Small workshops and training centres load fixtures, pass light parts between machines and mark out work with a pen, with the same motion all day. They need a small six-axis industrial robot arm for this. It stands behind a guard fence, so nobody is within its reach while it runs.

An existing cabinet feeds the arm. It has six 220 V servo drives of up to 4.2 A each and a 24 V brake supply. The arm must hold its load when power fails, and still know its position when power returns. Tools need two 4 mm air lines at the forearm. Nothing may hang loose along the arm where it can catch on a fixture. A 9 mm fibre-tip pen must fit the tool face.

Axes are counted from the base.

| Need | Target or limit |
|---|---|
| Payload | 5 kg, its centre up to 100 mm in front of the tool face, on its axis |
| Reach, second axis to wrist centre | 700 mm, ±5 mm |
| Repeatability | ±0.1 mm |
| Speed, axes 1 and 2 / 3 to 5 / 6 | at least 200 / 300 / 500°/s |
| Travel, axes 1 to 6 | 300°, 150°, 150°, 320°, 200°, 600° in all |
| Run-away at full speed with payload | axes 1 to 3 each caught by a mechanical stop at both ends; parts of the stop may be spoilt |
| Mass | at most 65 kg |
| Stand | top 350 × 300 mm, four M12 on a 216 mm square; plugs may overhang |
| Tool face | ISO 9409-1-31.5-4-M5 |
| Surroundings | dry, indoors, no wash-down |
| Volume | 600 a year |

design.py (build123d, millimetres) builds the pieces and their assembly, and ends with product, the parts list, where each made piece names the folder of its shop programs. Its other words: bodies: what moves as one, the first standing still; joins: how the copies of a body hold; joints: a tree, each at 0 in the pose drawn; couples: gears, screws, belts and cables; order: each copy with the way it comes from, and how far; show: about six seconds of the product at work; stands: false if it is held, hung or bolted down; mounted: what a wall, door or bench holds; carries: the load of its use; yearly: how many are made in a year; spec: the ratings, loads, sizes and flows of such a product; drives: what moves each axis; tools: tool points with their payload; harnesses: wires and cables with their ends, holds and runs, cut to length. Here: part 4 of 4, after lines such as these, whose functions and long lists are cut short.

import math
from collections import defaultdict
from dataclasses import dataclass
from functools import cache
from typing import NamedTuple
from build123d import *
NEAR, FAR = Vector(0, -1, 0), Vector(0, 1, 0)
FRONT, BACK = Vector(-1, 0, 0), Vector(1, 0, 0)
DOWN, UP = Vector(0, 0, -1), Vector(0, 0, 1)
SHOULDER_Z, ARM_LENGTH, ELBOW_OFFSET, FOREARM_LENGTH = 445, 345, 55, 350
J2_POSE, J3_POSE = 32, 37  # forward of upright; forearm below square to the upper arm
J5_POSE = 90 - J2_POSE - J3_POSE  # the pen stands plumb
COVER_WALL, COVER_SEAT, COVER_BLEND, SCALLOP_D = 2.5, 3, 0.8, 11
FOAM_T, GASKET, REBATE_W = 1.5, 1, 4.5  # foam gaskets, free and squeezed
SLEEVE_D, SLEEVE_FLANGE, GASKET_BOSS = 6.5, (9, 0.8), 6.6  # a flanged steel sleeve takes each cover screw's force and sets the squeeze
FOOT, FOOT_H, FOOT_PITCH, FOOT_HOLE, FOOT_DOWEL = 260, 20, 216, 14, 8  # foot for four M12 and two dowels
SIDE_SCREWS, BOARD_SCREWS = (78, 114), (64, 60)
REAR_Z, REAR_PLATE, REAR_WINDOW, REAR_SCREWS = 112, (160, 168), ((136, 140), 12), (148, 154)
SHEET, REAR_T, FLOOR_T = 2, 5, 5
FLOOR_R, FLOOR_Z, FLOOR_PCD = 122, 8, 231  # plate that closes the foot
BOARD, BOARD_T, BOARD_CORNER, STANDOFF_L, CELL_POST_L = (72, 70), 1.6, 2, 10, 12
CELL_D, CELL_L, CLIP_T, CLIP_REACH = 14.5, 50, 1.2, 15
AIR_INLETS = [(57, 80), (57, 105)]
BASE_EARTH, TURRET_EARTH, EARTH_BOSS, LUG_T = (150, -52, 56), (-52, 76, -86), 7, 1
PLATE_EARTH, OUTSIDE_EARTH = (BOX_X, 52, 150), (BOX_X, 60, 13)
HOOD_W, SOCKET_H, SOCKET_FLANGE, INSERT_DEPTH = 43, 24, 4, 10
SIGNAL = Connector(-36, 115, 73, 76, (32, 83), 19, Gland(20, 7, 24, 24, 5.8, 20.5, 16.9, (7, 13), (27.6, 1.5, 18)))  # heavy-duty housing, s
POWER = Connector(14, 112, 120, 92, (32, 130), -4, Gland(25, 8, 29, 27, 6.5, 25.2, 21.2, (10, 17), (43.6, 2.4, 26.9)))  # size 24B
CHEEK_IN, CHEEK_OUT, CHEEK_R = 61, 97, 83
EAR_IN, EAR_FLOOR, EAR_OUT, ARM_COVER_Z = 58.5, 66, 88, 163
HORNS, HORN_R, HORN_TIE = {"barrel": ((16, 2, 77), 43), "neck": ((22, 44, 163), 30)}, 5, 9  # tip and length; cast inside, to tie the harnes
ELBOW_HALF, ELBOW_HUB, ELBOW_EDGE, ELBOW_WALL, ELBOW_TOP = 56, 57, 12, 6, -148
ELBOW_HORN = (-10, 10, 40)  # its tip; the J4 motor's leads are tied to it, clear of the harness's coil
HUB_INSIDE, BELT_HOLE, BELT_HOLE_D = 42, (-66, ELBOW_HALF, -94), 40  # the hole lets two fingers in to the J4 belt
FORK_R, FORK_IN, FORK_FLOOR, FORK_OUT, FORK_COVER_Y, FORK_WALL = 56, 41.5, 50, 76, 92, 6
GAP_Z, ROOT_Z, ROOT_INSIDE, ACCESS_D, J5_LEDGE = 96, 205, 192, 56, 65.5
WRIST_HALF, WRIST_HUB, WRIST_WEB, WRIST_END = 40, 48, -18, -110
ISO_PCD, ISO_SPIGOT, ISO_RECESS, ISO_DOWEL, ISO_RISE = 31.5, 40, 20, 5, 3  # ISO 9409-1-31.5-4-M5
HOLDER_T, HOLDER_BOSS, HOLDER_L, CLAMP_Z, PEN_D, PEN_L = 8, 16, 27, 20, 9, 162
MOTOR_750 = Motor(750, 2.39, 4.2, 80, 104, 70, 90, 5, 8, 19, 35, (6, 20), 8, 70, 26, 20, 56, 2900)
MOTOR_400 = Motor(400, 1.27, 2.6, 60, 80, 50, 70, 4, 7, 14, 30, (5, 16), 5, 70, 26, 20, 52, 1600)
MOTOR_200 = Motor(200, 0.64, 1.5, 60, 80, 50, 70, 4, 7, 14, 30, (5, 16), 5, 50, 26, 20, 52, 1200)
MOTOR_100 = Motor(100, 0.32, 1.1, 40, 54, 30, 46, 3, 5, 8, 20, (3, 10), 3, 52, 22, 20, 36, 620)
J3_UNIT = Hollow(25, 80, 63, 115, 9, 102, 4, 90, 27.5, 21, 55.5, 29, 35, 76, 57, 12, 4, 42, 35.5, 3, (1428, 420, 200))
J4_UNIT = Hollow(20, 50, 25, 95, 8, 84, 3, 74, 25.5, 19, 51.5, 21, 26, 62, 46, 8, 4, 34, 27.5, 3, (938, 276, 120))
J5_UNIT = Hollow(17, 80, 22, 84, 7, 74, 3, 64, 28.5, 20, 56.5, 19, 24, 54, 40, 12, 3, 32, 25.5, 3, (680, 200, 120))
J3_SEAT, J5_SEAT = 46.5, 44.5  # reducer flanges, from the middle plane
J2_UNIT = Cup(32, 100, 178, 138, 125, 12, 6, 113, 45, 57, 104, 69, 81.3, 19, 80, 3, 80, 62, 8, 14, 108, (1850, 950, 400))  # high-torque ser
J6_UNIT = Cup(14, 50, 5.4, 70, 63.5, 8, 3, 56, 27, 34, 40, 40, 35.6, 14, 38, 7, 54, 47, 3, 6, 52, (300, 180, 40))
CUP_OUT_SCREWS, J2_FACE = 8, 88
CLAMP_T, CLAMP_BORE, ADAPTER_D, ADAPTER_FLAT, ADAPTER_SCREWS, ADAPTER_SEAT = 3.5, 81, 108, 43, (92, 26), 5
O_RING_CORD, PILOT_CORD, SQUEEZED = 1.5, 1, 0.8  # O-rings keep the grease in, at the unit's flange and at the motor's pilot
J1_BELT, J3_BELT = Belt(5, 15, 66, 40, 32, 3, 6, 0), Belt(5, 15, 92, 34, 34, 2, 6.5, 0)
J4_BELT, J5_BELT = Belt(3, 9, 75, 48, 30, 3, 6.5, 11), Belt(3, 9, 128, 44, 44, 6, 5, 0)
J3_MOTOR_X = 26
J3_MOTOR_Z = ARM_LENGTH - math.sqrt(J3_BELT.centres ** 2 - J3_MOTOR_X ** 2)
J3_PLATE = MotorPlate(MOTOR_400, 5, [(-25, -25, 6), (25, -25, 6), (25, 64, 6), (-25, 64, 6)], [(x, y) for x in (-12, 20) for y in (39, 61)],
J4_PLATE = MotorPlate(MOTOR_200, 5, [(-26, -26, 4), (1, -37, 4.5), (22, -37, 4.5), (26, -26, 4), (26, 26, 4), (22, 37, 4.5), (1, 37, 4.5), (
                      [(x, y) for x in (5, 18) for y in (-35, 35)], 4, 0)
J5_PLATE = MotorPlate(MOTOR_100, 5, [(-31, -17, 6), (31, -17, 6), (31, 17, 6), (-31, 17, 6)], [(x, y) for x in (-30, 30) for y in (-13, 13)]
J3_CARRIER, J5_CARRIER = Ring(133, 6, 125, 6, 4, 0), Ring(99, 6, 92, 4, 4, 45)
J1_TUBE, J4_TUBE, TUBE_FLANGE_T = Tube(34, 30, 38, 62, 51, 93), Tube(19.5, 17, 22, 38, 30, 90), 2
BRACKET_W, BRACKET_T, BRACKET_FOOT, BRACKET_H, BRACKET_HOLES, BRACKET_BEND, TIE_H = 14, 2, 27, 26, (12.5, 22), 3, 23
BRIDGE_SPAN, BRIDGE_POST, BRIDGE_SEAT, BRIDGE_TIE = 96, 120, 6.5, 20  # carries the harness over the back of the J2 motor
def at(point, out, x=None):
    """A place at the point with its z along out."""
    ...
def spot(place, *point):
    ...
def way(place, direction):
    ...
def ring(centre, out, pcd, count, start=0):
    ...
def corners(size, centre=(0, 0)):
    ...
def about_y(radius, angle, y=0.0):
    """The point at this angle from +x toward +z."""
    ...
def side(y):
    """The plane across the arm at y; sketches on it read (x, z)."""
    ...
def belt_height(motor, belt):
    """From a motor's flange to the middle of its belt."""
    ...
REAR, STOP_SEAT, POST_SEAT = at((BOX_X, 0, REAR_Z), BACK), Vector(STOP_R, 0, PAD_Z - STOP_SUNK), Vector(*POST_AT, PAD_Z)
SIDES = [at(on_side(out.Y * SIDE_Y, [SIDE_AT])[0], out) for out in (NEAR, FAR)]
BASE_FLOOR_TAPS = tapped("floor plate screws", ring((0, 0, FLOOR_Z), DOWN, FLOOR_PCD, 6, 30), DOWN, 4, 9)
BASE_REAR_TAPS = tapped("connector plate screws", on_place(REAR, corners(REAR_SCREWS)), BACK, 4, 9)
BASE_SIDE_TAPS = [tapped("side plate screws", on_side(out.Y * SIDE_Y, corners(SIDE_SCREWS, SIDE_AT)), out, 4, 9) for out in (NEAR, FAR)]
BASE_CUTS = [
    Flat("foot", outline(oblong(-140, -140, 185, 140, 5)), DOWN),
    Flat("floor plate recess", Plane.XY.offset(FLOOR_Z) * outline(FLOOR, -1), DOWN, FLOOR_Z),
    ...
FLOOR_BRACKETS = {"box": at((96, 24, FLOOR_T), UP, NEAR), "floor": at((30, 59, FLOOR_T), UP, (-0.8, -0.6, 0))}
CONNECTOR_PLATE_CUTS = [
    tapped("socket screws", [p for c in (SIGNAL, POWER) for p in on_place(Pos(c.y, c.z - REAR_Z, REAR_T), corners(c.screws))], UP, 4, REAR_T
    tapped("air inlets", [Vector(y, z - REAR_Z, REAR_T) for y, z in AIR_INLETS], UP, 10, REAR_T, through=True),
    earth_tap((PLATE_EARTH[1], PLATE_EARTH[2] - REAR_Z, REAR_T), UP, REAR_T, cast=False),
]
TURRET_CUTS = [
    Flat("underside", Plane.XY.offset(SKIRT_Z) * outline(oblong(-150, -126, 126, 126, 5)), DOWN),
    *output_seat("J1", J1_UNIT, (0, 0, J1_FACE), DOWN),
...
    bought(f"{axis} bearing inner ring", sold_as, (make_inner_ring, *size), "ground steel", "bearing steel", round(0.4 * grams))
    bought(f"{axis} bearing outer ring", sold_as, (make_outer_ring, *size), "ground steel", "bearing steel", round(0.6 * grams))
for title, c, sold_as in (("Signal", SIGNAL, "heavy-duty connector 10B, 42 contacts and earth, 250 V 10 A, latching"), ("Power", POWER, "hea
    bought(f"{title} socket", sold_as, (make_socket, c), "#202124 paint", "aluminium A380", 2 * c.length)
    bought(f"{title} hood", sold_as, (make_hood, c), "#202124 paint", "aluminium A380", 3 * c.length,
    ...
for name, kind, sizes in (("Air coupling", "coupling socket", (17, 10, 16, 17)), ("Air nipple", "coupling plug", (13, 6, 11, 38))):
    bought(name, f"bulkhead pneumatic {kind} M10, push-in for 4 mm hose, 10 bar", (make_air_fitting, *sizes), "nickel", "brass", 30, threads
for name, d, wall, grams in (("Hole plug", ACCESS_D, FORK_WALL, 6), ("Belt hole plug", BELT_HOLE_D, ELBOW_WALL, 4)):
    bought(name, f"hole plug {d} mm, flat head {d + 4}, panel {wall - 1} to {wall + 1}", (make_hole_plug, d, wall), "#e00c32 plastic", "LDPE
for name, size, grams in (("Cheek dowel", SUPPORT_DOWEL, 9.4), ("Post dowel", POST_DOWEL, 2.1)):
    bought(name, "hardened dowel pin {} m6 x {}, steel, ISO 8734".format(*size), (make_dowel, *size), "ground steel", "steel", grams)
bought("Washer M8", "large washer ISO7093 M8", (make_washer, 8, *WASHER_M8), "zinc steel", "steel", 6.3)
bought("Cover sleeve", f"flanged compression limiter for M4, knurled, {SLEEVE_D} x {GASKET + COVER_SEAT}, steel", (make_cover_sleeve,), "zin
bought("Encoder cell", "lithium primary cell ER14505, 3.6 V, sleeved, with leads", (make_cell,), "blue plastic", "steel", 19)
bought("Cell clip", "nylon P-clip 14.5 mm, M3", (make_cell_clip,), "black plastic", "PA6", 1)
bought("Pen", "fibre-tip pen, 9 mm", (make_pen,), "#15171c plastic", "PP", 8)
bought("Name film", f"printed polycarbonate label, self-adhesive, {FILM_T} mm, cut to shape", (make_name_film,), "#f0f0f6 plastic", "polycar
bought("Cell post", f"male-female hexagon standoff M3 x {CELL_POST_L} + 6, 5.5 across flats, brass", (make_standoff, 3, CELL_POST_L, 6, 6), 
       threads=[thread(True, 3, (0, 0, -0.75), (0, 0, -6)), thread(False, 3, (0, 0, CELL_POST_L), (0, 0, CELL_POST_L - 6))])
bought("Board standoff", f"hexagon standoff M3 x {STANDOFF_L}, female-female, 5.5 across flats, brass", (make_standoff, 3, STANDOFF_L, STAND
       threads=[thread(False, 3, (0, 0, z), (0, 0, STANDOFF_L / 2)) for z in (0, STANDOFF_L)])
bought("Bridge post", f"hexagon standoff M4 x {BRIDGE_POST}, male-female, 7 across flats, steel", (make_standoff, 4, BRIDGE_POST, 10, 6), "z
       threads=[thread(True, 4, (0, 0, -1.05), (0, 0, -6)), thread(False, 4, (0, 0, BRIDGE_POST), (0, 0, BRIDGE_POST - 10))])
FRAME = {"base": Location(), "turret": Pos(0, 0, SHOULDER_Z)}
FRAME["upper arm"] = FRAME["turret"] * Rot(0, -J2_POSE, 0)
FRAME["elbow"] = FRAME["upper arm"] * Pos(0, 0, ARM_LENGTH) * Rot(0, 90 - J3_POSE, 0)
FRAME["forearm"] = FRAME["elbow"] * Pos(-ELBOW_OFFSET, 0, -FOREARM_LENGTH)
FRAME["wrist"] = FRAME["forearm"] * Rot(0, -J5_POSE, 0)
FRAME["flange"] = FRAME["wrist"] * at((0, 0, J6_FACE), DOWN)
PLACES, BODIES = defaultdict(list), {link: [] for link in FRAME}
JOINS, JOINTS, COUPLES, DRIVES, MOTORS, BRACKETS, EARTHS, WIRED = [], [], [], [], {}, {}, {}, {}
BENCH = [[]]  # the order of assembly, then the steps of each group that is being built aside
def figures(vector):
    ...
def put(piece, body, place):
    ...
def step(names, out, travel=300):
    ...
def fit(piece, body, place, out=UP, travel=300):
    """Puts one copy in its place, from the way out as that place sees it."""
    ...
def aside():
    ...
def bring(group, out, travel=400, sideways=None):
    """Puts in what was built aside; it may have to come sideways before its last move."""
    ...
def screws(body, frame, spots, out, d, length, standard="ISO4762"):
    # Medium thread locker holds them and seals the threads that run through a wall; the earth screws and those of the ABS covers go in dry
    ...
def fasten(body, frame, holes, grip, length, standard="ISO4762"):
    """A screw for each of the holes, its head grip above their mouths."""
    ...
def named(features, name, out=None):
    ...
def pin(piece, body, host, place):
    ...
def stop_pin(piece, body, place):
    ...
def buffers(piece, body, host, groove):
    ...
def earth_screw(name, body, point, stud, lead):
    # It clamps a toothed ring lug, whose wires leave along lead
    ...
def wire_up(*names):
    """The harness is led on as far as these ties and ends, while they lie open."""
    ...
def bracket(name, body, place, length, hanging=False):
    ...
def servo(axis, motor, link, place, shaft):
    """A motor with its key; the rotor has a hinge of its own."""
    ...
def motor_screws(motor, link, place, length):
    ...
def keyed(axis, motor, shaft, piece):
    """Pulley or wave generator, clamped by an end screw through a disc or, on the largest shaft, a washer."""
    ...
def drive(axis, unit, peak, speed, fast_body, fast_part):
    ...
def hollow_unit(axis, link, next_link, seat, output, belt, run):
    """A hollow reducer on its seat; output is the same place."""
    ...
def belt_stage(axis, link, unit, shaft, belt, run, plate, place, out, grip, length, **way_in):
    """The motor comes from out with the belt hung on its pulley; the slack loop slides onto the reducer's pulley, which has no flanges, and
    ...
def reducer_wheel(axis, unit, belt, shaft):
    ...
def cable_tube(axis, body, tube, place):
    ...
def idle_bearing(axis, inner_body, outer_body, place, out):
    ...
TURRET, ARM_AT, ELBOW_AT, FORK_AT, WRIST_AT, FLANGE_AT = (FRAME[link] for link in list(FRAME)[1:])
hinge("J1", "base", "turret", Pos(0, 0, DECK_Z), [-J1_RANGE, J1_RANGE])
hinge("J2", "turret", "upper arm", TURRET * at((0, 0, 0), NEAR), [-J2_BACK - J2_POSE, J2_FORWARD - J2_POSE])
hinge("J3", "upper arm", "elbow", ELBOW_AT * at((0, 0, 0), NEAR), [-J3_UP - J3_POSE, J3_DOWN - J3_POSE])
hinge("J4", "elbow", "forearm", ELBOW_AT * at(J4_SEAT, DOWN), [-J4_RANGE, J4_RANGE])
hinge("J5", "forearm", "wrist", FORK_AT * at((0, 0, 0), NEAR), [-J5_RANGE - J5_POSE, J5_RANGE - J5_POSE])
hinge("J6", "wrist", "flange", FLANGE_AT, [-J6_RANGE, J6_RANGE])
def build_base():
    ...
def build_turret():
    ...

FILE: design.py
def build_shoulder():
    unit = ARM_AT * at((0, -J2_FACE, 0), FAR)
    clamp, motor = unit * Pos(0, 0, J2_UNIT.back), ARM_AT * at((0, J2_UNIT.motor_z - J2_FACE, 0), NEAR, UP)
    adapter, pivot = clamp * Pos(0, 0, CLAMP_T), ARM_AT * at((0, J2_PIVOT_Y, 0), FAR)
    aside()
    fit("Upper arm", "upper arm", ARM_AT)
    fit("Shoulder stop dog", "upper arm", ARM_AT * J2_DOG)
    fasten("upper arm", ARM_AT * J2_DOG, DOG_CUTS[0], 0, 30)
    pin("Zeroing bush", "upper arm", "Upper arm-1", ARM_AT * at(ARM_BUSH, NEAR))
    step([put("J2 reducer housing", "upper arm", unit), put("J2 reducer output", "turret", TURRET * at((0, -J2_FACE, 0), FAR))], FAR)
    fit("J2 seal ring", "upper arm", clamp * Pos(0, 0, -SQUEEZED * O_RING_CORD / 2))
    fit("J2 clamp ring", "upper arm", clamp)
    fasten("upper arm", clamp, named(CLAMP_CUTS, "J2 reducer screws"), 0, 30)
    fit("J2 pivot", "upper arm", pivot)
    fasten("upper arm", pivot, J2_PIVOT_CUTS[0], 0, 10, "ISO10642")
    bracket("arm", "upper arm", ARM_BRACKET, 8)
    bring("upper arm", FAR)
    fasten("turret", TURRET, named(TURRET_CUTS, "J2 output screws"), 0, 20)
    aside()
    fit("Shoulder support", "turret", TURRET)
    # The thin outer ring is set in retaining compound, which cures once the cheek is tight: so it stays round, and in line with the journal.
    JOINS.append([idle_bearing("J2", "upper arm", "turret", TURRET * at((0, CHEEK_IN + 1, 0), FAR), NEAR), "Shoulder support-1", "glue"])
    bring("far cheek", FAR)  # it slides onto its two dowels before the bearing meets the journal, and is tightened on flange sealant
    fasten("turret", TURRET, named(SUPPORT_CUTS, "screws to the turret"), 0, 35)
    aside()
    servo("J2", MOTOR_750, "upper arm", motor, motor)
    fit("J2 pilot seal ring", "upper arm", motor * Pos(0, 0, SQUEEZED * PILOT_CORD / 2))
    fit("J2 adapter", "upper arm", adapter, DOWN)
    motor_screws(MOTOR_750, "upper arm", motor, 16)
    fit("J2 adapter seal ring", "upper arm", adapter * Pos(0, 0, -SQUEEZED * PILOT_CORD / 2), DOWN)
    generator = keyed("J2", MOTOR_750, motor, "J2 wave generator")
    posts = named(ADAPTER_CUTS, "bridge posts")
    step([put("Bridge post", "upper arm", adapter * Pos(p)) for p in posts.spots], FAR)
    bring("J2 motor", FAR)  # through the pivot of the finished shoulder, the way it is changed
    fasten("upper arm", adapter, named(ADAPTER_CUTS, "adapter screws"), 0, 10)
    drive("J2", J2_UNIT, 433, 267, "J2 rotor", generator)
    fit("Cable bridge", "upper arm", adapter * Pos(0, 0, BRIDGE_SEAT + BRIDGE_POST) * Rot(0, 0, 180))
    fasten("upper arm", adapter, posts, BRIDGE_POST + BRACKET_T, 8, "ISO7380")
    earth_screw("turret", "turret", TURRET_EARTH, FAR, BACK)
    earth_screw("arm", "upper arm", ARM_EARTH, FAR, DOWN)
    wire_up("turret earth", "bridge", "motor2", "encoder2", "barrel", "neck", "arm", "arm earth")


def hang_in_fork(axis, fork, link, centre, unit, belt, run, seat_y, floor_y, length):
    """Pushes a reducer on its carrier through the near cheek, into the link's register; the carrier is screwed down last, once the idle pivot has lined it up."""
    carrier, seat = centre * at((0, -floor_y, 0), NEAR), at((0, -seat_y, 0), FAR)
    aside()
    fit(f"{axis} carrier", fork, carrier)
    shaft = hollow_unit(axis, fork, link, centre * seat * Rot(0, 0, 15), FRAME[link] * seat, belt, run)
    fasten(fork, centre * seat * Rot(0, 0, 15), hollow_flange_holes(unit), 0, length)
    reducer_wheel(axis, unit, belt, shaft)
    bring(f"{axis} reducer", NEAR)
    return shaft, carrier


def build_elbow():
    centre, motor = ARM_AT * Pos(0, 0, ARM_LENGTH), ARM_AT * J3_MOTOR
    run = centre * at((0, -EAR_FLOOR - belt_height(MOTOR_400, J3_BELT), 0), NEAR, Vector(J3_MOTOR_X, 0, J3_MOTOR_Z - ARM_LENGTH))
    aside()
    fit("Elbow housing", "elbow", ELBOW_AT)
    pin("Zeroing bush", "elbow", "Elbow housing-1", ELBOW_AT * at(ZERO_BUSH, NEAR))
    buffers("Elbow buffer", "elbow", "Elbow housing-1", named(ELBOW_CUTS, "J3 stop groove"))
    bracket("elbow", "elbow", ELBOW_BRACKET, 8)
    JOINS.append([idle_bearing("J3", "upper arm", "elbow", ELBOW_AT * at((0, ELBOW_HUB, 0), NEAR), FAR), "Elbow housing-1", "press"])
    fit("Elbow block", "elbow", ELBOW_AT * BLOCK_PLACE)
    fasten("elbow", ELBOW_AT * BLOCK_PLACE, BLOCK_CUTS[0], 0, 10)
    bring("elbow", way(ARM_AT, (-0.6, 0, 0.8)))
    shaft, carrier = hang_in_fork("J3", "upper arm", "elbow", centre, J3_UNIT, J3_BELT, run, J3_SEAT, EAR_FLOOR, 20)
    fasten("elbow", ELBOW_AT, named(ELBOW_CUTS, "J3 output screws"), 0, 16)
    pivot = centre * at((0, EAR_FLOOR, 0), FAR)
    fit("J3 pivot", "upper arm", pivot)
    fasten("upper arm", pivot, J3_PIVOT_CUTS[0], 0, 12)
    fasten("upper arm", carrier, flange_holes(J3_CARRIER), 0, 12)
    stop_pin("Arm stop pin", "upper arm", J3_PIN)
    earth_screw("elbow", "elbow", ELBOW_EARTH, FAR, about_y(1, -30))
    belt_stage("J3", "upper arm", J3_UNIT, shaft, J3_BELT, run, J3_PLATE, motor, UP, J3_PLATE.thickness, 12)
    drive("J3", J3_UNIT, 137, 370, "J3 input", "J3 reducer input-1")
    wire_up("motor3", "encoder3", "elbow", "leads", "elbow earth")


def build_roll():
    seat, motor = ELBOW_AT * at(J4_SEAT, DOWN), ELBOW_AT * J4_MOTOR
    run = ELBOW_AT * at((-ELBOW_OFFSET, 0, J4_MOTOR.position.Z - belt_height(MOTOR_200, J4_BELT)), DOWN, FRONT)
    aside()
    shaft = hollow_unit("J4", "elbow", "forearm", seat, seat, J4_BELT, run)
    reducer_wheel("J4", J4_UNIT, J4_BELT, shaft)
    bring("J4 reducer", way(seat, UP))
    fasten("elbow", seat, hollow_flange_holes(J4_UNIT), 0, 16)
    belt_stage("J4", "elbow", J4_UNIT, shaft, J4_BELT, run, J4_PLATE, motor, DOWN, 0, 12, travel=100, sideways=way(ELBOW_AT, FRONT * 200))
    JOINS.append([fit("Belt hole plug", "elbow", ELBOW_AT * at(BELT_HOLE, FAR)), "Elbow housing-1", "snap"])
    drive("J4", J4_UNIT, 56, 337, "J4 input", "J4 reducer input-1")
    fit("J4 band", "elbow", seat)
    fasten("elbow", seat, named(BAND_CUTS, "screws"), 0, 16)
    fit("Forearm", "forearm", FORK_AT, DOWN, 150)
    fasten("forearm", FORK_AT, named(FOREARM_CUTS, "J4 output screws"), 0, 16)
    cable_tube("J4", "forearm", J4_TUBE, FORK_AT * at((0, 0, ROOT_INSIDE), DOWN))
    bracket("root", "forearm", ROOT_BRACKET, 8, hanging=True)
    bracket("fork", "forearm", FORK_BRACKET, 8)
    for piece, p in zip(("Air coupling", "Air nipple"), named(FOREARM_CUTS, "air fittings").spots):
        fit(piece, "forearm", FORK_AT * at(p, FRONT))
    earth_screw("fork", "forearm", FORK_EARTH, FAR, UP)
    wire_up("motor4", "encoder4", "root", "air out 1", "air out 2", "fork earth")
    JOINS.append([fit("Hole plug", "forearm", FORK_AT * at((0, 0, GAP_Z), DOWN)), "Forearm-1", "snap"])

def build_wrist():
    nose = WRIST_AT * Pos(0, 0, J6_FACE)
    motor = nose * at((0, 0, J6_UNIT.motor_z), DOWN, FRONT)
    run = FORK_AT * at((0, -J5_LEDGE - belt_height(MOTOR_100, J5_BELT), 0), NEAR, UP)
    aside()
    fit("Wrist body", "wrist", WRIST_AT)
    buffers("Wrist buffer", "wrist", "Wrist body-1", named(WRIST_CUTS, "J5 stop groove"))
    bracket("wrist", "wrist", WRIST_BRACKET, 6)
    JOINS.append([idle_bearing("J5", "forearm", "wrist", WRIST_AT * at((0, WRIST_HALF, 0), NEAR), FAR), "Wrist body-1", "press"])
    aside()
    servo("J6", MOTOR_100, "wrist", motor, motor)
    fit("J6 pilot seal ring", "wrist", motor * Pos(0, 0, SQUEEZED * PILOT_CORD / 2))
    fit("Wrist nose", "wrist", nose, DOWN)
    motor_screws(MOTOR_100, "wrist", motor, 10)
    generator = keyed("J6", MOTOR_100, motor, "J6 wave generator")
    wire_up("motor6", "encoder6")
    bring("J6 motor", DOWN)
    fasten("wrist", nose, named(NOSE_CUTS, "screws to the wrist"), 0, 20)
    fit("J6 seal ring", "wrist", nose * Pos(0, 0, J6_UNIT.back - SQUEEZED * O_RING_CORD / 2), DOWN)
    step([put("J6 reducer housing", "wrist", nose), put("J6 reducer output", "flange", nose)], DOWN)
    screws("wrist", nose, ring((0, 0, J6_UNIT.front), DOWN, J6_UNIT.pcd, J6_UNIT.n), DOWN, J6_UNIT.screw, 16)
    drive("J6", J6_UNIT, 18, 588, "J6 rotor", generator)
    fit("Tool flange", "flange", FLANGE_AT)
    fasten("flange", FLANGE_AT, named(FLANGE_CUTS, "J6 output screws"), 0, 8)
    bring("wrist", DOWN, 200)
    shaft, carrier = hang_in_fork("J5", "forearm", "wrist", FORK_AT, J5_UNIT, J5_BELT, run, J5_SEAT, FORK_FLOOR, 16)
    screws("wrist", WRIST_AT, ring((0, WRIST_WEB, 0), FAR, J5_UNIT.out_pcd, J5_UNIT.out_n), FAR, J5_UNIT.out_screw, 10)
    earth_screw("wrist", "wrist", WRIST_EARTH, FAR, BACK)
    wire_up("wrist", "wrist earth")
    pivot = FORK_AT * at((0, FORK_FLOOR, 0), FAR)
    fit("J5 pivot", "forearm", pivot)
    fasten("forearm", pivot, J5_PIVOT_CUTS[0], 0, 12)
    fasten("forearm", carrier, flange_holes(J5_CARRIER), 0, 12)
    stop_pin("Wrist stop pin", "forearm", J5_PIN)
    belt_stage("J5", "forearm", J5_UNIT, shaft, J5_BELT, run, J5_PLATE, FORK_AT * J5_MOTOR, UP, J5_PLATE.thickness, 12)
    drive("J5", J5_UNIT, 43, 375, "J5 input", "J5 reducer input-1")
    wire_up("motor5", "encoder5", "fork", "wrist power", "wrist signal")


REAR_FACE, BOARD_AT = REAR * Pos(0, 0, REAR_T), SIDES[0] * at((0, 0, -STANDOFF_L), DOWN)
CLIP_Z = BOARD_T + CELL_POST_L
CELLS = [BOARD_AT * at((-12, hand * (BOARD_SCREWS[1] / 2 - CLIP_REACH), CLIP_Z + CELL_D / 2 + CLIP_T), BACK) for hand in (-1, 1)]


def socket_place(connector):
    return REAR_FACE * Pos(connector.y, connector.z - REAR_Z, 0)


def battery_pack():
    """The board and both cells ride on the near side plate, and come out with it."""
    holes = corners(BOARD_SCREWS)
    front, back = [p for p in holes if p[0] < 0], [p for p in holes if p[0] > 0]
    fit("Side plate", "base", SIDES[0])
    screws("base", SIDES[0], [(x, y, SHEET) for x, y in holes], UP, 3, 6, "ISO7380")
    step([put("Board standoff", "base", BOARD_AT * Pos(x, y, -STANDOFF_L)) for x, y in holes], FAR)
    fit("Battery board", "base", BOARD_AT)
    screws("base", BOARD_AT, [(x, y, BOARD_T) for x, y in back], UP, 3, 6, "ISO7380")
    step([put("Cell post", "base", BOARD_AT * Pos(x, y, BOARD_T)) for x, y in front], FAR)
    for cell, (x, y) in zip(CELLS, front):
        clip = fit("Cell clip", "base", BOARD_AT * at((x, y, CLIP_Z), UP, Vector(0, -y, 0)))
        JOINS.append([fit("Encoder cell", "base", cell), clip, "clamp"])
    screws("base", BOARD_AT, [(x, y, CLIP_Z + 2 * CLIP_T) for x, y in front], UP, 3, 6, "ISO7380")


def close_base():
    floor = Pos(0, 0, FLOOR_Z - FLOOR_T)
    aside()
    fit("Floor plate", "base", floor)
    for name, place in FLOOR_BRACKETS.items():
        bracket(name, "base", floor * place, 6)
    bring("floor plate", DOWN)  # bedded in liquid gasket
    fasten("base", Location(), BASE_FLOOR_TAPS, FLOOR_T, 12, "ISO7380")
    wire_up("floor", "box", "motor1", "encoder1", "base earth")
    fit("Connector gasket", "base", REAR * Pos(0, 0, -GASKET))
    aside()
    fit("Connector plate", "base", REAR)
    for title, connector in (("Signal", SIGNAL), ("Power", POWER)):
        fit(f"{title} socket", "base", socket_place(connector))
    fasten("base", REAR, CONNECTOR_PLATE_CUTS[0], SOCKET_FLANGE, 8)
    step([put("Air coupling", "base", REAR_FACE * Pos(y, z - REAR_Z, 0)) for y, z in AIR_INLETS], BACK)
    earth_screw("plate", "base", PLATE_EARTH, FRONT, DOWN)
    bring("connector plate", BACK)
    fasten("base", Location(), BASE_REAR_TAPS, REAR_T, 12)
    fasten("base", Location(), named(BASE_CUTS, "outside earth screw"), 0, 12, "ISO7380")
    for place in SIDES:
        fit("Side gasket", "base", place * Pos(0, 0, -GASKET))
    aside()
    battery_pack()
    bring("battery pack", NEAR)
    fit("Blank plate", "base", SIDES[1])
    for taps in BASE_SIDE_TAPS:
        fasten("base", Location(), taps, SHEET, 8)


def screw_on(piece, link, place, taps):
    """A moulded cover; its sleeves are pressed in on the bench."""
    out = way(FRAME[link], taps.out)
    aside()
    cover = put(piece, link, FRAME[link] * place)
    step([cover], out)
    sleeves = [put("Cover sleeve", link, FRAME[link] * at(p, taps.out)) for p in taps.spots]
    step(sleeves, out)
    JOINS.extend([sleeve, cover, "press"] for sleeve in sleeves)
    bring(f"{cover.lower()} with sleeves", out)
    fasten(link, FRAME[link], taps, GASKET + COVER_SEAT + SLEEVE_FLANGE[1], 12)


def close_covers():
    half_turn = Rot(0, 0, 180)
    for link, cuts, y, gasket, covers in (("turret", TURRET_CUTS + SUPPORT_CUTS, CHEEK_OUT, "Shoulder gasket", ["Shoulder cover"] * 2),
                                          ("upper arm", ARM_CUTS, EAR_OUT, "Arm gasket", ["Belt cover", "Cable cover"]),
                                          ("forearm", FOREARM_CUTS, FORK_OUT, "Fork gasket", ["Fork cover"] * 2)):
        for out, cover in zip((NEAR, FAR), covers):
            turn = half_turn if out == FAR and covers[0] == covers[1] else Location()
            step([put(gasket, link, FRAME[link] * side(-y if out == NEAR else y + FOAM_T).location)], out)
            screw_on(cover, link, turn, named(cuts, "cover screws", out))
    fit("Hatch gasket", "upper arm", ARM_AT * HATCH_PLACE * Pos(0, 0, -GASKET))
    fit("Hatch", "upper arm", ARM_AT * HATCH_PLACE)
    fasten("upper arm", ARM_AT, named(ARM_CUTS, "hatch screws"), SHEET, 8, "ISO7380")
    fit("Cap gasket", "elbow", ELBOW_AT * CAP_PLANE.location)
    screw_on("Elbow cap", "elbow", CAP_PLANE.offset(GASKET).location, named(ELBOW_CUTS, "cap screws"))


def dress_for_work():
    for title, connector in (("Signal", SIGNAL), ("Power", POWER)):
        fit(f"{title} hood", "base", socket_place(connector))
        step([put(f"{title} gland {part}", "base", socket_place(connector) * Pos(0, connector.gland_z, connector.height)) for part in ("body", "seal", "nut")], BACK)
    for k, turn in enumerate((0, 180)):
        JOINS.append([fit("Name film", "forearm", FORK_AT * Rot(0, 0, turn) * at((0, -FORK_COVER_Y, 0), NEAR)), f"Fork cover-{k + 1}", "glue"])  # its own adhesive
    holder = FLANGE_AT * Pos(0, 0, TOOL_Z) * Rot(0, 0, 45)
    fit("Pen holder", "flange", holder, travel=80)
    fasten("flange", holder, HOLDER_CUTS[0], 0, 12, "ISO7380")
    fit("Pen", "flange", holder, travel=80)
    for out, p in CLAMP_SPOTS:
        screws("flange", holder, [p + out * (PEN_D / 2 - 0.05 + 12 - HOLDER_BOSS / 2)], out, 3, 12)


for build in (build_base, build_turret, build_shoulder, build_elbow, build_roll, build_wrist, close_base, close_covers, dress_for_work):
    build()

# ======== Harness
# It rises through the hollow J1, crosses J2 behind the motor and J3 through the idle pivot, twists in the hollow J4, and enters the wrist through its idle pivot.
POWER_WIRE = {750: "AWG20", 400: "AWG22", 200: "AWG24", 100: "AWG24"}
BOND_WIRE = "AWG18 green-yellow PTFE flex 600 V"  # from casting to casting; a lug takes two, in a barrel for 1.5 to 2.5 mm2
ENCODER_CABLE, HOSE_D, CONTACT_PITCH = 3.5, 4, 5
BUNDLE_R = {"box": 8, "floor": 7.4, "turret": 7.4, "bridge": 7.4, "barrel": 6.8, "neck": 6.8, "arm": 6.2, "elbow": 6.2, "leads": 3, "root": 5.6, "fork": 3.3, "wrist": 3.3}
# Across J1 and J4 it has no braid: its torsion-rated strands lie loose in cable grease, so that each twists by itself, and coils share the turn with the stretch on the axis.
J1_COIL = [(-25, 80, 30), (-80, 25, 30), (-68, -48, 32), (-15, -72, 38), (16, -40, 56), (3, -5, 110), (0, 0, 180), (0, 4, 262)]
J1_LOOP = [(0, -28, -151), (-40, -62, -153), (-76, -24, -153), (-50, 14, -153), (-10, 40, -155)]
J4_COIL = [(30, 9, -35), (52, 9, 0), (34, 9, 42), (0, 9, 57), (-38, 6, 52), (-ELBOW_OFFSET, 2, 15), (-ELBOW_OFFSET, 0, -50), (-ELBOW_OFFSET, 0, -110)]


def on(link, *point):
    return figures(spot(FRAME[link], *point))


def tie(copy, place, point, along):
    return {"tie": copy, "at": figures(spot(place, *point)), "along": figures(way(place, along))}


def sleeved(*via):
    return {"via": list(via), "cover": "braid"}


def in_turn(places):
    return {name: place | WIRED.get(name, {}) for name, place in places.items()}


def insert_end(title, connector, columns):
    """The contacts behind a socket, one row for each axis, and the two terminals of its earth contact, which makes first and bonds housing and hood."""
    back, rows = socket_place(connector) * Pos(0, 0, -INSERT_DEPTH), len(MOTORS)
    pins = {str(row * columns + column + 1): figures(spot(back, (column - (columns - 1) / 2) * CONTACT_PITCH, (row - (rows - 1) / 2) * CONTACT_PITCH, 0))
            for row in range(rows) for column in range(columns)}
    pins |= {name: figures(spot(back, 0, hand * (connector.length / 2 - 12), 0)) for name, hand in (("PE1", -1), ("PE2", 1))}
    return {"on": f"{title} socket-1", "by": "spring", "at": figures(back.position), "out": figures(FRONT), "row": figures(FAR), "pins": pins}  # crimp contacts that latch in the insert


def earth_end(name):
    screw, place = EARTHS[name]
    return {"on": screw, "by": "ring M4", "at": figures(place.position), "out": figures(way(place, BACK)), "row": figures(way(place, UP))}


def motor_plugs(n):
    motor, place, parts = MOTORS[f"J{n}"]
    mouths = [place * mouth for mouth in motor_sockets(motor)]
    return {f"{end}{n}": {"on": parts["encoder"], "by": plug, "at": figures(mouth.position), "out": figures(way(mouth, UP)), "row": figures(way(mouth, BACK))}
            for end, plug, mouth in zip(("motor", "encoder"), ("Micro-Fit 2x3", "JST GH 7"), mouths)}


def wrist_plugs(out, mates):
    """The pairs under the far fork cover, at which the wrist comes off; they pass through the J4 tube when its belt is changed."""
    return {end: {"by": plug, "body": "forearm", "at": on("forearm", x, 76, 122), "out": figures(way(FORK_AT, out)), "row": figures(FAR), "mates": f"{mates}.{end}"}
            for end, plug, x in (("wrist power", "Micro-Fit 2x4", -9), ("wrist signal", "DF11 2x4", 6))}


def axis_wiring(n, power, signal, motor_end, encoder_end):
    """Wires and cable of one axis; power and signal are the end that they come from, and their first pin there."""
    motor = MOTORS[f"J{n}"][0]
    phases = [(f"{core}{n}", f"{POWER_WIRE[motor.watts]} {colour}", motor.amps) for core, colour in zip("UVW", ("red", "white", "black"))]  # twisted together
    cores = phases + [("PE", f"{POWER_WIRE[motor.watts]} green-yellow", 0), (f"BRAKE{n}+", "AWG26 brown", 0.35), (f"BRAKE{n}-", "AWG26 blue", 0.35)]
    wires = [[net, f"{power[0]}.{power[1] + k}", f"{motor_end}.{k + 1}", f"{size} PTFE flex 600 V", amps] for k, (net, size, amps) in enumerate(cores)]
    pairs = [("5V", "red", 0.13), ("0V", "black", 0.13), (f"DATA{n}+", "blue", 0.02), (f"DATA{n}-", "violet", 0.02), (f"BAT{n}+", "orange", 0.001), ("BAT-", "grey", 0.001), ("FG", "screen", 0)]
    return wires, [{"kind": "3x2x0.08 screened twisted-pair robot torsion cable, 600 V", "d": ENCODER_CABLE, "from": signal[0], "to": encoder_end,
                    "cores": [[net, str(signal[1] + k), str(k + 1), colour, amps] for k, (net, colour, amps) in enumerate(pairs)]}]


def fitting_end(piece, copy):
    place = PLACES[piece][copy - 1]
    return {"on": f"{piece}-{copy}", "by": "fitting", "at": figures(spot(place, 0, 0, -FITTING_TAIL)), "out": figures(way(place, DOWN))}


def bracket_tie(name):
    copy, place = BRACKETS[name]
    if name == "root":
        return tie(copy, place, (-BUNDLE_R[name], 0, TIE_SLOT_H), UP)
    beside = BRACKET_T + BUNDLE_R[name] if name == "wrist" else -BUNDLE_R[name]
    return tie(copy, place, (beside, 0, TIE_H), (0, -0.7, 0.7) if name == "turret" else FAR)


def horn_tie(name, along):
    return tie("Upper arm-1", ARM_AT * Pos(HORNS[name][0]), (-HORN_R - BUNDLE_R[name], HORN_TIE, 0), along)


def arm_harness():
    ends = {"power": insert_end("Power", POWER, 6), "signal": insert_end("Signal", SIGNAL, 7), "backup": {"board": "Battery board-1", "ref": "J3"},
            "air in 1": fitting_end("Air coupling", 2), "air out 1": fitting_end("Air coupling", 1), "air in 2": fitting_end("Air coupling", 3), "air out 2": fitting_end("Air nipple", 1)}
    wires, cables = [], [{"kind": "PU hose 4x2.5", "d": HOSE_D, "from": f"air in {n}", "to": f"air out {n}"} for n in (1, 2)]
    for n in range(1, 7):
        plugs = motor_plugs(n) if n < 6 else wrist_plugs(UP, "Wrist")
        more_wires, cable = axis_wiring(n, ("power", 6 * n - 5), ("signal", 7 * n - 6), *plugs)
        # The battery joins the cable's third pair in two crimp contacts for 0.14 to 0.37 mm2, which the hood leaves empty.
        more_wires += [[net, f"backup.{2 * n - k}", f"signal.{7 * n - 2 + k}", f"AWG28 {colour} PTFE flex 600 V", 0.001] for k, (net, colour) in enumerate(((f"BAT{n}+", "orange"), ("BAT-", "grey")))]
        ends, wires, cables = ends | plugs, wires + more_wires, cables + cable
    earths = [f"{name} earth" for name in ("base", "turret", "arm", "elbow", "fork")]
    chain = ["power.PE1", *[f"{name}.1" for name in earths], "wrist power.7"]
    ends |= {name: earth_end(name) for name in ["plate earth", *earths]}
    wires += [["PE", start, end, BOND_WIRE, 0] for start, end in [("power.PE2", "plate earth.1"), *zip(chain, chain[1:])]]
    holds = {name: bracket_tie(name) for name in BRACKETS if name not in ("fork", "wrist")}
    holds["bridge"] = tie("Cable bridge-1", PLACES["Cable bridge"][0], (0, BRIDGE_TIE, BRACKET_T + BUNDLE_R["bridge"]), FAR)
    holds["shoulder"] = {"at": on("upper arm", 0, 48, 48.5), "along": figures(NEAR)}
    holds["barrel"], holds["neck"] = horn_tie("barrel", (0, -0.5, 0.87)), horn_tie("neck", (0, 0.5, 0.87))
    holds["leads"] = tie("Elbow housing-1", ELBOW_AT * Pos(ELBOW_HORN), (0, -HORN_TIE, -HORN_R - BUNDLE_R["leads"]), (-0.87, -0.5, 0))
    runs = [
        sleeved("power", 165, on("base", 132, 20, 72), "box"), ["signal", 180, on("base", 134, -12, 74), "box"], sleeved("backup", 130, on("base", 130, -30, 75), on("base", 126, -22, 105), "signal"),
        ["air in 1", 135, on("base", 134, 42, 55), "box"], ["air in 2", 150, on("base", 128, 42, 72), "box"],
        ["power", 110, on("base", 140, 36, 128), "plate earth"],
        ["base earth", 120, on("base", 146, -10, 46), "box"], ["turret earth", 100, on("turret", -18, 82, -100), on("turret", -6, 83, -122), "turret"],
        sleeved("motor1", 85, on("base", 128, 26, 48), "box"), ["encoder1", 145, on("base", 136, 2, 50), "box"],
        sleeved("box", 74, "floor"),
        ["floor", 875, *[on("base", *p) for p in J1_COIL], *[on("turret", *p) for p in J1_LOOP], "turret"],
        sleeved("turret", 191, on("turret", 0, 83, -115), on("turret", 8, 98, -55), "bridge"),
        sleeved("bridge", 82, on("upper arm", 0, 86, 48), "shoulder"),
        sleeved("shoulder", 110, on("upper arm", -18, 24, 47), on("upper arm", -30, 46, 41), on("upper arm", -21, 70, 45), "motor2"),
        ["shoulder", 135, on("upper arm", 20, 16, 47), on("upper arm", 35, 46, 37), on("upper arm", 24, 68, 45), "encoder2"],
        sleeved("shoulder", 50, "barrel", 104, "neck", 118, on("upper arm", 8, 82, 215), "arm"),
        sleeved("neck", 70, on("upper arm", 20, 76, 188), "motor3"),
        ["neck", 135, on("upper arm", 12, 78, 182), on("upper arm", 32, 99, 190), on("upper arm", 48, 84, 200), "encoder3"],
        ["arm", 75, on("upper arm", 0, 88, 236), on("upper arm", -4, 76, 228), "arm earth"],
        sleeved("arm", 172, on("upper arm", 6, 84, 318), on("upper arm", 0, 48, ARM_LENGTH), on("elbow", -22, 14, -10), "elbow"),
        ["elbow", 75, on("elbow", 20, 0, -18), "elbow earth"],
        sleeved("elbow", 135, on("elbow", 24, 6, -26), on("elbow", 38, 6, 2), on("elbow", 20, 10, 29), "leads", 135, on("elbow", -40, -7, 40), on("elbow", -96, 0, 64), "motor4"),
        ["leads", 116, on("elbow", -42, -8, 42), on("elbow", -76, -4, 62), "encoder4"],
        ["elbow", 485, *[on("elbow", *p) for p in J4_COIL], on("forearm", 0, 0, 195), on("forearm", 0, 26, 167), "root"],
        sleeved("root", 70, on("forearm", -8, 57, 143), "motor5"), ["root", 80, on("forearm", 9, 57, 145), "encoder5"],
        ["root", 175, on("forearm", 16, 52, 166), on("forearm", 34, 18, 164), on("forearm", 0, -15, 165), "air out 1"],
        ["root", 160, on("forearm", 16, 52, 161), on("forearm", 30, 24, 156), on("forearm", 0, 8, 155), "air out 2"],
        ["root", 85, on("forearm", -16, 60, 148), "fork earth"],
        sleeved("root", 70, on("forearm", -5, 66, 158), "wrist power"), ["root", 70, on("forearm", 3, 66, 158), "wrist signal"],
    ]
    # The trunk is tied down in the open turret, and its free end is threaded through each further link as that goes on
    return {"name": "Arm", **WIRED["turret"], "ends": in_turn(ends), "holds": in_turn(holds), "runs": runs, "wires": wires, "cables": cables}


def wrist_harness():
    """Plugged into the J6 motor on the bench, and tied on both sides of J5 with a loop between."""
    wires, cables = axis_wiring(6, ("wrist power", 1), ("wrist signal", 1), *motor_plugs(6))
    wires.append(["PE", "wrist power.7", "wrist earth.1", BOND_WIRE, 0])
    ends = wrist_plugs(DOWN, "Arm") | motor_plugs(6) | {"wrist earth": earth_end("wrist earth")}
    holds = {name: bracket_tie(name) for name in ("fork", "wrist")}
    runs = [sleeved("wrist power", 50, "fork"), ["wrist signal", 50, "fork"],
            sleeved("fork", 225, on("forearm", -14, 72, 25), on("forearm", -2, 52, -6), on("wrist", 22, 24, -2), on("wrist", 30, 14, 22), on("wrist", 6, 8, 35), "wrist"),
            ["wrist", 34, "motor6"], ["wrist", 30.5, "encoder6"], ["wrist", 70, on("wrist", 6, 12, -10), on("wrist", 24, 0, -8), "wrist earth"]]
    return {"name": "Wrist", **WIRED["wrist"], "ends": in_turn(ends), "holds": in_turn(holds), "runs": runs, "wires": wires, "cables": cables}


def cell_lead(n, length):
    ends = {"cell": {"on": f"Encoder cell-{n}", "by": "lead", "at": figures(spot(CELLS[n - 1], 0, 0, CELL_L / 2)), "out": figures(BACK)},
            "plug": {"board": "Battery board-1", "ref": f"J{n}", "keyed": "the cells are alike, and either may go to either socket"}}
    return {"name": f"Cell {n}", "after": "Encoder cell-2", "ends": ends, "runs": [["cell", length, figures(spot(BOARD_AT, 22 + 4 * n, 14 * n - 32, 32)), "plug"]],
            "wires": [[f"CELL{n}", "cell.1", "plug.1", "AWG26 red", 0.001], ["BAT-", "cell.2", "plug.2", "AWG26 black", 0.001]]}


def cabinet_cable(title, connector, kind, amps, length):
    """It leaves its hood, falls to the floor and goes on to the cabinet."""
    start = spot(socket_place(connector), 0, connector.gland_z, connector.height)
    gland = connector.gland
    inside, grip = gland.thread + 1, gland.height / 2
    ends = {"hood": {"on": f"{title} hood-1", "drawn": f"{title} gland body-1", "by": "heavy-duty", "at": figures(start + FRONT * inside), "out": figures(BACK), "amps": 10, "fitted_in_place": True},
            "cabinet": {"by": "open", "at": [start.X + 147, start.Y, 20], "out": [-0.7, 0, 0.7]}}
    holds = {"gland": {"by": f"{title} gland seal-1", "at": figures(start + BACK * grip), "along": figures(BACK)}}
    return {"name": f"{title} cable", "ends": ends, "holds": holds, "runs": [["hood", inside + grip, "gland", length, "cabinet"]],
            "cables": [{"kind": kind, "d": gland.cables[1], "from": "hood", "to": "cabinet", "amps": amps}]}


HARNESSES = [arm_harness(), wrist_harness(), cell_lead(1, 50), cell_lead(2, 70),
             cabinet_cable("Signal", SIGNAL, "ready-made screened encoder cable, 12 pairs and 6 drain wires", 0.8, 190), cabinet_cable("Power", POWER, "ready-made screened motor cable, 36 cores and 2.5 mm2 earth, 600 V", 4.2, 168)]

CIRCLE_R, CIRCLE_STEPS, PEN_LIFT = 45, 12, 90


def pen_at(shift, seconds, **more):
    """The move that shifts the pen from where it stands, plumb and unturned."""
    wrist = FORK_AT.position + Vector(shift) - UP * SHOULDER_Z
    turn, reach = math.degrees(math.atan2(-wrist.Y, -wrist.X)), wrist.length
    forearm = math.hypot(FOREARM_LENGTH, ELBOW_OFFSET)
    lean = math.degrees(math.acos(wrist.Z / reach) - math.acos((ARM_LENGTH ** 2 + reach ** 2 - forearm ** 2) / (2 * ARM_LENGTH * reach)))
    bend = 90 + math.degrees(math.atan2(ELBOW_OFFSET, FOREARM_LENGTH) - math.acos((ARM_LENGTH ** 2 + forearm ** 2 - reach ** 2) / (2 * ARM_LENGTH * forearm)))
    angles = (turn, lean - J2_POSE, bend - J3_POSE, 0, 90 - lean - bend - J5_POSE, turn)
    return {"move": {f"J{n}": round(angle, 2) for n, angle in enumerate(angles, 1)}, "seconds": seconds, **more}


SHOW = [pen_at((BACK.rotate(Axis.Z, 360 * k / CIRCLE_STEPS) + FRONT) * CIRCLE_R, 0.2, steady=True) for k in range(1, CIRCLE_STEPS + 1)]
SHOW += [pen_at(UP * PEN_LIFT, 0.4),
         {"move": {"J1": 80, "J2": -45, "J3": -35, "J4": 95, "J5": -70, "J6": 180}, "seconds": 1.1},
         {"move": {"J1": -40, "J2": -10, "J3": -60, "J4": -95, "J5": 30, "J6": -180}, "seconds": 1.3},
         pen_at(UP * PEN_LIFT, 0.9), pen_at((0, 0, 0), 0.4)]

def copies(piece):
    maker, *sizes = SHAPES[piece]
    shape = maker(*sizes)
    return [place * shape for place in PLACES[piece]]


if __name__ == "__main__":
    assembly = Compound(children=[
        *copies("Base"),  # Base
        *copies("Turret"),  # Turret
        *copies("Shoulder support"),  # Shoulder support
        *copies("Upper arm"),  # Upper arm
        *copies("Elbow housing"),  # Elbow housing
        *copies("Forearm"),  # Forearm
        *copies("Wrist body"),  # Wrist body
        *copies("Shoulder cover"),  # Shoulder cover
        *copies("Belt cover"),  # Belt cover
        *copies("Cable cover"),  # Cable cover
        *copies("Elbow cap"),  # Elbow cap
        *copies("Fork cover"),  # Fork cover
        *copies("Side plate"),  # Side plate
        *copies("Blank plate"),  # Blank plate
        *copies("Hatch"),  # Hatch
        *copies("Floor plate"),  # Floor plate
        *copies("Connector plate"),  # Connector plate
        *copies("Cable bracket"),  # Cable bracket
        *copies("Cable bridge"),  # Cable bridge
        *copies("Large end disc"),  # Large end disc
        *copies("Small end disc"),  # Small end disc
        *copies("J1 motor plate"),  # J1 motor plate
        *copies("J3 motor plate"),  # J3 motor plate
        *copies("Stop block"),  # Stop block
        *copies("Zeroing post"),  # Zeroing post
        *copies("Stop pad"),  # Stop pad
        *copies("Elbow buffer"),  # Elbow buffer
        *copies("Shoulder buffer"),  # Shoulder buffer
        *copies("Wrist buffer"),  # Wrist buffer
        *copies("Side gasket"),  # Side gasket
        *copies("Connector gasket"),  # Connector gasket
        *copies("Shoulder gasket"),  # Shoulder gasket
        *copies("Arm gasket"),  # Arm gasket
        *copies("Cap gasket"),  # Cap gasket
        *copies("Fork gasket"),  # Fork gasket
        *copies("Hatch gasket"),  # Hatch gasket
        *copies("Lid gasket"),  # Lid gasket
        *copies("J4 motor plate"),  # J4 motor plate
        *copies("J5 motor plate"),  # J5 motor plate
        *copies("J2 adapter"),  # J2 adapter
        *copies("J3 carrier"),  # J3 carrier
        *copies("J5 carrier"),  # J5 carrier
        *copies("J1 pulley"),  # J1 pulley
        *copies("J3 pulley"),  # J3 pulley
        *copies("J4 pulley"),  # J4 pulley
        *copies("J5 pulley"),  # J5 pulley
        *copies("Elbow block"),  # Elbow block
        *copies("Pen holder"),  # Pen holder
        *copies("Deck lid"),  # Deck lid
        *copies("J4 band"),  # J4 band
        *copies("Wrist nose"),  # Wrist nose
        *copies("J2 pivot"),  # J2 pivot
        *copies("J3 pivot"),  # J3 pivot
        *copies("J5 pivot"),  # J5 pivot
        *copies("J2 clamp ring"),  # J2 clamp ring
        *copies("Shoulder stop dog"),  # Shoulder stop dog
        *copies("Tool flange"),  # Tool flange
        *copies("Arm stop pin"),  # Arm stop pin
        *copies("Wrist stop pin"),  # Wrist stop pin
        *copies("Zeroing bush"),  # Zeroing bush
        *copies("J1 cable tube"),  # J1 cable tube
        *copies("J4 cable tube"),  # J4 cable tube
        *copies("Battery board"),  # Battery board
        *copies("Servo 750 W case"),  # Servo 750 W case
        *copies("Servo 750 W stator"),  # Servo 750 W stator
        *copies("Servo 750 W rotor"),  # Servo 750 W rotor
        *copies("Servo 750 W brake"),  # Servo 750 W brake
        *copies("Servo 750 W encoder"),  # Servo 750 W encoder
        *copies("Servo 400 W case"),  # Servo 400 W case
        *copies("Servo 400 W stator"),  # Servo 400 W stator
        *copies("Servo 400 W rotor"),  # Servo 400 W rotor
        *copies("Servo 400 W brake"),  # Servo 400 W brake
        *copies("Servo 400 W encoder"),  # Servo 400 W encoder
        *copies("Servo 200 W case"),  # Servo 200 W case
        *copies("Servo 200 W stator"),  # Servo 200 W stator
        *copies("Servo 200 W rotor"),  # Servo 200 W rotor
        *copies("Servo 200 W brake"),  # Servo 200 W brake
        *copies("Servo 200 W encoder"),  # Servo 200 W encoder
        *copies("Servo 100 W case"),  # Servo 100 W case
        *copies("Servo 100 W stator"),  # Servo 100 W stator
        *copies("Servo 100 W rotor"),  # Servo 100 W rotor
        *copies("Servo 100 W brake"),  # Servo 100 W brake
        *copies("Servo 100 W encoder"),  # Servo 100 W encoder
        *copies("J1 reducer housing"),  # J1 reducer housing
        *copies("J1 reducer output"),  # J1 reducer output
        *copies("J1 reducer input"),  # J1 reducer input
        *copies("J1 motor pulley"),  # J1 motor pulley
        *copies("J1 belt"),  # J1 belt
        *copies("J3 reducer housing"),  # J3 reducer housing
        *copies("J3 reducer output"),  # J3 reducer output
        *copies("J3 reducer input"),  # J3 reducer input
        *copies("J3 motor pulley"),  # J3 motor pulley
        *copies("J3 belt"),  # J3 belt
        *copies("J4 reducer housing"),  # J4 reducer housing
        *copies("J4 reducer output"),  # J4 reducer output
        *copies("J4 reducer input"),  # J4 reducer input
        *copies("J4 motor pulley"),  # J4 motor pulley
        *copies("J4 belt"),  # J4 belt
        *copies("J5 reducer housing"),  # J5 reducer housing
        *copies("J5 reducer output"),  # J5 reducer output
        *copies("J5 reducer input"),  # J5 reducer input
        *copies("J5 motor pulley"),  # J5 motor pulley
        *copies("J5 belt"),  # J5 belt
        *copies("J2 reducer housing"),  # J2 reducer housing
        *copies("J2 reducer output"),  # J2 reducer output
        *copies("J2 wave generator"),  # J2 wave generator
        *copies("J2 seal ring"),  # J2 seal ring
        *copies("J2 pilot seal ring"),  # J2 pilot seal ring
        *copies("J6 reducer housing"),  # J6 reducer housing
        *copies("J6 reducer output"),  # J6 reducer output
        *copies("J6 wave generator"),  # J6 wave generator
        *copies("J6 seal ring"),  # J6 seal ring
        *copies("J6 pilot seal ring"),  # J6 pilot seal ring
        *copies("J2 adapter seal ring"),  # J2 adapter seal ring
        *copies("J2 bearing inner ring"),  # J2 bearing inner ring
        *copies("J2 bearing outer ring"),  # J2 bearing outer ring
        *copies("J3 bearing inner ring"),  # J3 bearing inner ring
        *copies("J3 bearing outer ring"),  # J3 bearing outer ring
        *copies("J5 bearing inner ring"),  # J5 bearing inner ring
        *copies("J5 bearing outer ring"),  # J5 bearing outer ring
        *copies("Signal socket"),  # Signal socket
        *copies("Signal hood"),  # Signal hood
        *copies("Signal gland body"),  # Signal gland body
        *copies("Signal gland seal"),  # Signal gland seal
        *copies("Signal gland nut"),  # Signal gland nut
        *copies("Power socket"),  # Power socket
        *copies("Power hood"),  # Power hood
        *copies("Power gland body"),  # Power gland body
        *copies("Power gland seal"),  # Power gland seal
        *copies("Power gland nut"),  # Power gland nut
        *copies("Air coupling"),  # Air coupling
        *copies("Air nipple"),  # Air nipple
        *copies("Hole plug"),  # Hole plug
        *copies("Belt hole plug"),  # Belt hole plug
        *copies("Cheek dowel"),  # Cheek dowel
        *copies("Post dowel"),  # Post dowel
        *copies("Washer M8"),  # Washer M8
        *copies("Cover sleeve"),  # Cover sleeve
        *copies("Encoder cell"),  # Encoder cell
        *copies("Cell clip"),  # Cell clip
        *copies("Pen"),  # Pen
        *copies("Name film"),  # Name film
        *copies("Cell post"),  # Cell post
        *copies("Board standoff"),  # Board standoff
        *copies("Bridge post"),  # Bridge post
        *copies("Key 6x20"),  # Key 6x20
        *copies("Key 5x16"),  # Key 5x16
        *copies("Key 3x10"),  # Key 3x10
        *copies("Button screw M3x6"),  # Button screw M3x6
        *copies("Button screw M4x12"),  # Button screw M4x12
        *copies("Button screw M4x6"),  # Button screw M4x6
        *copies("Button screw M4x8"),  # Button screw M4x8
        *copies("Button screw M5x12"),  # Button screw M5x12
        *copies("Button screw M8x16"),  # Button screw M8x16
        *copies("Cap screw M3x10"),  # Cap screw M3x10
        *copies("Cap screw M3x12"),  # Cap screw M3x12
        *copies("Cap screw M3x16"),  # Cap screw M3x16
        *copies("Cap screw M3x20"),  # Cap screw M3x20
        *copies("Cap screw M3x8"),  # Cap screw M3x8
        *copies("Cap screw M4x10"),  # Cap screw M4x10
        *copies("Cap screw M4x12"),  # Cap screw M4x12
        *copies("Cap screw M4x16"),  # Cap screw M4x16
        *copies("Cap screw M4x20"),  # Cap screw M4x20
        *copies("Cap screw M4x6"),  # Cap screw M4x6
        *copies("Cap screw M4x8"),  # Cap screw M4x8
        *copies("Cap screw M5x10"),  # Cap screw M5x10
        *copies("Cap screw M5x16"),  # Cap screw M5x16
        *copies("Cap screw M5x20"),  # Cap screw M5x20
        *copies("Cap screw M5x30"),  # Cap screw M5x30
        *copies("Cap screw M6x20"),  # Cap screw M6x20
        *copies("Cap screw M6x30"),  # Cap screw M6x30
        *copies("Cap screw M8x20"),  # Cap screw M8x20
        *copies("Cap screw M8x25"),  # Cap screw M8x25
        *copies("Cap screw M8x35"),  # Cap screw M8x35
        *copies("Countersunk screw M3x8"),  # Countersunk screw M3x8
        *copies("Countersunk screw M4x10"),  # Countersunk screw M4x10
        *copies("Countersunk screw M5x12"),  # Countersunk screw M5x12
    ])

product = {
    "name": "Six-axis industrial robot arm, 5 kg, 700 mm",
    "yearly": 600,
    "pieces": PIECES,
    "bodies": BODIES,
    "joins": JOINS,
    "joints": JOINTS,
    "couples": sorted(COUPLES, key=lambda couple: "belt" in couple),
    "drives": sorted(DRIVES, key=lambda d: d["joint"]),
    "tools": [{"on": "Tool flange-1", "at": figures(spot(FLANGE_AT, 0, 0, TOOL_Z)), "payload_kg": 5}],
    # The cabinet is left out. Its rails, and what they reach:
    #   six three-phase drives, 220 V: J1 and J2 4.2 A, J3 2.6 A, J4 1.5 A, J5 and J6 1.1 A, three times that for seconds; power cable, contacts U, V, W, PE
    #   brake supply, 24 V 2.5 A, one switched output for each axis; power cable, contacts BK+ and BK-
    #   encoder supply, 5 V 0.8 A, and one RS-485 pair for each axis; signal cable, which also takes each screen (FG) to its drive's earth
    #   backup, 3.6 V 0.4 mA, from the two cells through their fuses on the battery board, and inside the screens to each encoder
    #   earth, from the power socket's earth contact to a screw on the connector plate and on every link, and to each motor's frame beside its phases
    #   the stop buttons, on cabinet and pendant, cut the drives and the brake supply, so that all six brakes close
    "harnesses": HARNESSES,
    "order": BENCH[0],
    "stands": False,
    "mounted": ["Base-1"],
    "carries": [{"on": ["Tool flange-1"], "newtons": 49}],
    "spec": {"grams": 53000, "mates": [["Tool flange-1", f"PCD {ISO_PCD}"], ["Base-1", f"holes {FOOT_PITCH}"]]},
    "show": SHOW,
}
